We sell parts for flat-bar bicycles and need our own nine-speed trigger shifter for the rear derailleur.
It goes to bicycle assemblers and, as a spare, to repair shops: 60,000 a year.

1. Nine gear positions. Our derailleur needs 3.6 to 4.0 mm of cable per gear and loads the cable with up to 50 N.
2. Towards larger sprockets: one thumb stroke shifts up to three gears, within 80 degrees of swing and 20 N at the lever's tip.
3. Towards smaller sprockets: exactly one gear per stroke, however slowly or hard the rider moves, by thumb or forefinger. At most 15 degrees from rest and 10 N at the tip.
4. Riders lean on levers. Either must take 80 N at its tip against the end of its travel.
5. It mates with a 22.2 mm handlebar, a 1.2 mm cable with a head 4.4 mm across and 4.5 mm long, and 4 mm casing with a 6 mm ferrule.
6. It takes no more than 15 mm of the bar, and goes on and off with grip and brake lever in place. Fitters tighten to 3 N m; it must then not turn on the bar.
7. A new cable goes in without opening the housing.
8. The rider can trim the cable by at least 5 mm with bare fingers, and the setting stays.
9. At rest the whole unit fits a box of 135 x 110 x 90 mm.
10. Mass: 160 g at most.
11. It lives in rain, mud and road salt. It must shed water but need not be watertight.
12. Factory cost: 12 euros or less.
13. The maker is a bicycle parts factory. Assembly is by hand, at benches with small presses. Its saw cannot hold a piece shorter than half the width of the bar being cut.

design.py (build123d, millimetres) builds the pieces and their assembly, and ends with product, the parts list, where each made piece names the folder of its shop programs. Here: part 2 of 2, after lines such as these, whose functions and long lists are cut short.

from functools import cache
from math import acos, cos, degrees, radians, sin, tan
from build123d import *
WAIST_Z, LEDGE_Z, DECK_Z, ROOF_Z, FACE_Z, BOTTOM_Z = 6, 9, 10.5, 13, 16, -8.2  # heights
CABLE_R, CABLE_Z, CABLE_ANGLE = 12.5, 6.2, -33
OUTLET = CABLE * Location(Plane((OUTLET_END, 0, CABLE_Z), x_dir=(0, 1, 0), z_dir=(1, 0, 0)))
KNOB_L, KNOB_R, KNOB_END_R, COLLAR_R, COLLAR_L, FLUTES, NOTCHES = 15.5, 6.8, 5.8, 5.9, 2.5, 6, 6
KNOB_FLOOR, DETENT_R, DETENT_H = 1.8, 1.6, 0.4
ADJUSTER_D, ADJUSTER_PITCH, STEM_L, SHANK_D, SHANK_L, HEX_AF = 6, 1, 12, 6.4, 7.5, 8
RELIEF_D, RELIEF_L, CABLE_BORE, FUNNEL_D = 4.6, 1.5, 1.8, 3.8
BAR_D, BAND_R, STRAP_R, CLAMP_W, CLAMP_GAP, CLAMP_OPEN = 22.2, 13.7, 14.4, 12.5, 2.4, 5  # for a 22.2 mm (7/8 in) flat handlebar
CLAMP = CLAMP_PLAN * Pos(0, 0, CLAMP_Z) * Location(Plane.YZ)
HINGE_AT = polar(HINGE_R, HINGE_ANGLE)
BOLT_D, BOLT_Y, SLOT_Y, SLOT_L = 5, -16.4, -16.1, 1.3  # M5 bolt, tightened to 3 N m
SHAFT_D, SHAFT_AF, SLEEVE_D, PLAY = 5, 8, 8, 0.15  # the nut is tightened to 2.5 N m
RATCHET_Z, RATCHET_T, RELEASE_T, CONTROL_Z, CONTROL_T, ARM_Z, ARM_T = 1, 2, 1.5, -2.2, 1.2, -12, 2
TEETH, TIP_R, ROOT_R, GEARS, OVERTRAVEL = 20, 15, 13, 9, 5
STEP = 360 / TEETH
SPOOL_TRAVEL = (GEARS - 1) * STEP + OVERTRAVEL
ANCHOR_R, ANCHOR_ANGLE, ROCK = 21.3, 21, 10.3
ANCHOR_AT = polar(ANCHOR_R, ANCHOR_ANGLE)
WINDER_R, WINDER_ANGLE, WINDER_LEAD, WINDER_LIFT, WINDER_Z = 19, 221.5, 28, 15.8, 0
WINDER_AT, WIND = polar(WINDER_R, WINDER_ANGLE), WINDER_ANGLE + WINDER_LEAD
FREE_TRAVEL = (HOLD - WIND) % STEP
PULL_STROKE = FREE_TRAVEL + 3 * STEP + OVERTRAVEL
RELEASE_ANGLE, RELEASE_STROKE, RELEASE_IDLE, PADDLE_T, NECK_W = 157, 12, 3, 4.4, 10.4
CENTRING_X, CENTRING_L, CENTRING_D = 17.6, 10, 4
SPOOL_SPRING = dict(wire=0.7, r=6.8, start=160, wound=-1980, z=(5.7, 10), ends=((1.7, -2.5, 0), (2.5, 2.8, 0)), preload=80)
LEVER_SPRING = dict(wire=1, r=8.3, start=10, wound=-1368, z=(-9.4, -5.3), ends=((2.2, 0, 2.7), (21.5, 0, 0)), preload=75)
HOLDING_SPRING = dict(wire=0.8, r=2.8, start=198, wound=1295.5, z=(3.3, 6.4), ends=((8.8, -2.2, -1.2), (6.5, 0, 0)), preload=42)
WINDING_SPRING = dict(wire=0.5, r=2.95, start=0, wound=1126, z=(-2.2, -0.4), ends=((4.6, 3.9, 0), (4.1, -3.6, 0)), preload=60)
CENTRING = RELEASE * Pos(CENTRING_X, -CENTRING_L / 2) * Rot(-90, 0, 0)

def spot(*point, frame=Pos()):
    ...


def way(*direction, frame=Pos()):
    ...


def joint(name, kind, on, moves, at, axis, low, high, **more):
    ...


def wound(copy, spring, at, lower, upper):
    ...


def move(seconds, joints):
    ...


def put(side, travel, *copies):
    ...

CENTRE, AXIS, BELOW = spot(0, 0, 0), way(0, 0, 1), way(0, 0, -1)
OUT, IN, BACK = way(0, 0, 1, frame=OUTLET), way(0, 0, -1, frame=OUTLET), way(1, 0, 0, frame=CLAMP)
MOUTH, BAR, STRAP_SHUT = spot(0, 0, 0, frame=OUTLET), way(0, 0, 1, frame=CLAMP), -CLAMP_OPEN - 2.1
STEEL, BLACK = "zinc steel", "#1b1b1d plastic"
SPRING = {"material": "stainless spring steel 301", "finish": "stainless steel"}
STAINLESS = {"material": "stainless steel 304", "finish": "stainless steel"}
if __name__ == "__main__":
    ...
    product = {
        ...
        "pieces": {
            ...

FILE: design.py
            "Main shaft": {"folder": "main_shaft", "material": "bolt steel 23MnB4", "finish": STEEL},
            "Sleeve": {"folder": "sleeve", "material": "sintered steel", "finish": "blackened steel"},
            "Lever bush": {"folder": "lever_bush", "material": "sintered steel", "finish": "blackened steel"},
            "Pawl carrier": {"folder": "pawl_carrier", "material": "sintered steel", "finish": "blackened steel"},
            "Spool": {"folder": "spool", "material": "acetal (POM)", "finish": "white plastic"},
            "Ratchet": {"folder": "ratchet", "material": "case-hardening steel 16MnCr5", "finish": STEEL},
            "Control plate": {"folder": "control_plate", "material": "case-hardening steel 16MnCr5", "finish": STEEL},
            "Holding pin": {"folder": "holding_pin", "material": "case-hardening steel 16MnCr5", "finish": STEEL},
            "Holding pawl": {"folder": "holding_pawl", "material": "case-hardening steel 16MnCr5", "finish": STEEL},
            "Winding pin": {"set": True, "folder": "winding_pin", "material": "case-hardening steel 16MnCr5", "finish": STEEL},
            "Winding pawl": {"folder": "winding_pawl", "material": "case-hardening steel 16MnCr5", "finish": STEEL},
            "Release arm": {"folder": "release_arm", "material": "case-hardening steel 16MnCr5", "finish": STEEL},
            "Release lever": {"folder": "release_lever", "material": "PA6-GF30", "finish": BLACK},
            "Pull arm": {"folder": "pull_arm", "material": "steel C45", "finish": STEEL},
            "Pull lever": {"folder": "pull_lever", "material": "PA6-GF30", "finish": BLACK},
            "Adjuster screw": {"folder": "adjuster_screw", "material": "aluminium 6061-T6", "finish": "#2c2e30 anodised",
                               "threads": [{"male": True, "d": ADJUSTER_D, "pitch": ADJUSTER_PITCH,
                                            "from": [0, 0, -RELIEF_L], "to": [0, 0, -STEM_L]}]},
            "Adjuster knob": {"folder": "adjuster_knob", "material": "PA6-GF30", "finish": BLACK},
            **{f"{name} spring": {"folder": f"{name.lower()}_spring", **SPRING}
               for name in ("Spool", "Lever", "Holding", "Winding", "Centring", "Adjuster")},
            "Shell screw": {"bought": "ISO7045 M2.5x12, thread lock"},
            "Cap screw": {"bought": "ISO10642 M2.5x8"},
            "Clamp bolt": {"bought": "ISO7380 M5x20, thread lock", **STAINLESS},
            "Mounting screw": {"bought": "ISO7380 M4x12, thread lock", **STAINLESS},
            "Hinge pin": {"bought": "spring pin ISO 8752 3 x 12", "material": "stainless steel 420", "finish": "stainless steel"},
            "Pawl clip": {"bought": "DIN6799 1.9"},
            "Shaft nut": {"bought": "ISO7040 M5"},
            "Shaft washer": {"bought": "large washer DIN 9021 5.3 x 15 x 1.2", **STAINLESS},
            "Thrust washer": {"bought": "shim ring DIN 988 8 x 14 x 0.2", **STAINLESS},
        },
        "bodies": {
            "frame": [],
            "spool": ["Spool-1", "Ratchet-1"],
            "anchor": ["Holding pawl-1"],
            "release lever": ["Release arm-1", "Release lever-1"],
            "pull lever": ["Pull arm-1", "Pull lever-1", "Pawl carrier-1", "Winding pin-1", "Pawl clip-1", "Winding spring-1"],
            "winder": ["Winding pawl-1"],
            "adjuster": ["Adjuster screw-1", "Adjuster spring-1"],
            "knob": ["Adjuster knob-1"],
            "bolt": ["Clamp bolt-1"],
            "strap": ["Clamp strap-1"],
        },
        "joins": [["Main shaft-1", "Top shell-1", "press"], ["Holding pin-1", "Top shell-1", "press"],
                  ["Hinge pin-1", "Clamp base-1", "press"], ["Face plate-1", "Cap-1", "glue"],
                  ["Release lever-1", "Release arm-1", "overmould"], ["Pull lever-1", "Pull arm-1", "overmould"],
                  ["Pull arm-1", "Pawl carrier-1", "press"], ["Winding pin-1", "Pawl carrier-1", "stake"]],
        "joints": [
            joint("pull", "hinge", "frame", "pull lever", CENTRE, AXIS, 0, PULL_STROKE),
            joint("release", "hinge", "frame", "release lever", CENTRE, AXIS, -RELEASE_STROKE, RELEASE_STROKE),
            joint("spool", "hinge", "frame", "spool", CENTRE, AXIS, 0, SPOOL_TRAVEL, holds_by=["Holding pawl-1", "Ratchet-1"]),
            joint("holding pawl", "hinge", "frame", "anchor", spot(*ANCHOR_AT, 0), AXIS, -ROCK - 0.8, 0),
            joint("winding pawl", "hinge", "pull lever", "winder", spot(*WINDER_AT, 0), AXIS, 0, WINDER_LIFT),
            joint("adjuster", "screw", "frame", "adjuster", MOUTH, OUT, 0, 360 * 12.5, pitch=ADJUSTER_PITCH, comes_out=True,
                  holds_by=["Adjuster knob-1", "Top shell-1"]),
            joint("knob", "slide", "adjuster", "knob", MOUTH, OUT, SHANK_L - KNOB_L + 0.5, DETENT_H),
            joint("clamp bolt", "screw", "frame", "bolt", spot(0, BOLT_Y, 0, frame=CLAMP), BACK, -360 * 5, 360 * 9.5,
                  pitch=0.8, comes_out=True),
            joint("strap", "hinge", "frame", "strap", spot(*HINGE_AT, 0, frame=CLAMP), BAR, STRAP_SHUT, 145 - CLAMP_OPEN,
                  holds_by=["Hinge pin-1", "Clamp strap-1"]),
        ],
        "stops": [{"joint": "pull", "at": 0, "between": ["Winding pawl-1", "Top shell-1"]},
                  {"joint": "pull", "at": PULL_STROKE, "between": ["Pawl carrier-1", "Lower shell-1"]}]
        + [{"joint": "release", "at": at, "between": ["Release lever-1", "Top shell-1"]} for at in (-RELEASE_STROKE, RELEASE_STROKE)]
        + [{"joint": "spool", "at": at, "between": ["Spool-1", "Top shell-1"]} for at in (0, SPOOL_TRAVEL)]
        + [{"joint": "strap", "at": STRAP_SHUT, "between": ["Clamp strap-1", "Clamp base-1"]}],
        "followers": [
            {"joint": "winding pawl", "between": ["Winding pawl-1", "Ratchet-1", "Control plate-1"], "toward": 1},
            # The cable and the spool spring also run the spool back until a nose of the holding pawl stops it
            {"joint": "spool", "between": ["Ratchet-1", "Winding pawl-1"], "pushed": True},
            # Teeth and cam lift the holding pawl, and its spring drops it back
            {"joint": "holding pawl", "between": ["Holding pawl-1", "Ratchet-1", "Release arm-1"], "pushed": True},
            {"joint": "knob", "between": ["Adjuster knob-1", "Top shell-1"], "toward": -1},
            {"joint": "strap", "between": ["Clamp strap-1", "Clamp bolt-1"], "pushed": True},
        ],
        "springs": [
            # A torsion spring's end lies in a hole or bears on a pin, wall or edge of the body named
            wound("Spool spring-1", SPOOL_SPRING, (0, 0), "spool", "frame"),
            wound("Lever spring-1", LEVER_SPRING, (0, 0), "pull lever", "frame"),
            wound("Holding spring-1", HOLDING_SPRING, ANCHOR_AT, "anchor", "frame"),
            wound("Winding spring-1", WINDING_SPRING, WINDER_AT, "winder", "pull lever"),
            {"copy": "Centring spring-1", "from": ["frame", spot(0, 0, 0, frame=CENTRING)],
             "to": ["release lever", spot(0, 0, CENTRING_L, frame=CENTRING)], "window": True},
            {"copy": "Adjuster spring-1", "from": ["knob", spot(0, 0, KNOB_FLOOR, frame=OUTLET)],
             "to": ["adjuster", spot(0, 0, SHANK_L, frame=OUTLET)]},
        ],
        "spec": {
            "grams": 127,
            "work": [{"drive": "pull", "by": "finger", "out": "spool", "travel": 3 * STEP, "newtons": 50 * CABLE_R}],
            "loads": [{"joint": "pull", "newtons": 80}, {"joint": "release", "newtons": 80}],
        },
        # The holding pin's distance from the shaft sets how deep the noses lie in the teeth
        "tolerances": {"Top shell": {"features": [{"at": [*ANCHOR_AT, DECK_Z], "size": "H7", "position": 0.1}]},
                       "Control plate": {"datums": [[0, SHAFT_D, 0], [0, 0, CONTROL_T / 2]],
                                         "features": [{"at": [*ANCHOR_AT, CONTROL_T / 2], "position": 0.1}]}},

        # The mechanism is built open, cap side down, and all its teeth, cams and pivots are greased
        # Each torsion spring is wound up as its second end is hooked, and the levers are moulded on, not pushed on
        "order": [
            {"put": ["Top shell-1"]},
            put(AXIS, 36, "Main shaft-1"),
            put(BELOW, 30, "Holding pin-1", "Sleeve-1"),
            put(BELOW, 30, "Spool spring-1", "Holding spring-1"),
            put(BELOW, 30, "Spool-1"),
            put(BELOW, 25, "Ratchet-1"),
            put(BELOW, 25, "Holding pawl-1", "Thrust washer-1"),
            {"group": "release", "steps": [{"put": ["Release arm-1"]}, put(BELOW, 20, "Release lever-1")]},
            put(BELOW, 30, "@release"),
            put(BELOW, 25, "Centring spring-1", "Thrust washer-2"),
            put(BELOW, 25, "Control plate-1"),
            put(BELOW, 25, "Lever bush-1"),
            put(BELOW, 25, "Thrust washer-3"),
            {"group": "carrier", "steps": [{"put": ["Pawl carrier-1"]}, put(AXIS, 15, "Winding pin-1"), put(AXIS, 20, "Winding spring-1"),
                                           put(AXIS, 15, "Winding pawl-1"), put(way(-1, 0, 0), 8, "Pawl clip-1")]},
            put(BELOW, 30, "@carrier"),
            put(BELOW, 25, "Lever spring-1"),
            put(BELOW, 25, "Lower shell-1"),
            put(BELOW, 25, "Shell screw-1", "Shell screw-2", "Shell screw-3"),
            {"group": "pull", "steps": [{"put": ["Pull arm-1"]}, put(BELOW, 20, "Pull lever-1")]},
            put(BELOW, 30, "@pull"),
            put(BELOW, 20, "Shaft washer-1"),
            put(BELOW, 20, "Shaft nut-1"),
            {"group": "adjuster", "steps": [{"put": ["Adjuster screw-1"]}, put(IN, 22, "Adjuster spring-1"),
                                            put(IN, 30, "Adjuster knob-1")]},
            put(OUT, 20, "@adjuster"),
            put(AXIS, 10, "Cap-1"),
            put(AXIS, 15, "Cap screw-1", "Cap screw-2"),
            put(AXIS, 10, "Face plate-1"),
            {"group": "clamp", "steps": [{"put": ["Clamp base-1"]}, put(BACK, 20, "Clamp strap-1"), put(BAR, 15, "Hinge pin-1")]},
            put(BACK, 25, "@clamp"),
            put(BACK, 30, "Mounting screw-1", "Clamp bolt-1"),
        ],
        "show": [
            move(0.3, {"pull": FREE_TRAVEL}), move(1.2, {"pull": PULL_STROKE, "spool": 3 * STEP + OVERTRAVEL}),
            move(0.1, {"holding pawl": 0}), move(0.2, {"pull": PULL_STROKE - OVERTRAVEL, "spool": 3 * STEP}),
            move(0.7, {"pull": 0, "spool": 3 * STEP}),
            *[step for side, gear in ((1, 3), (-1, 2)) for step in (
                move(0.4, {"release": side * RELEASE_STROKE, "spool": gear * STEP}), move(0.15, {"spool": (gear - 0.36) * STEP}),
                move(0.3, {"release": 0, "holding pawl": -ROCK / 4, "spool": (gear - 0.51) * STEP}),
                move(0.25, {"spool": (gear - 1) * STEP, "holding pawl": 0}))],
            move(1.4, {"adjuster": 360}),
        ],
    }
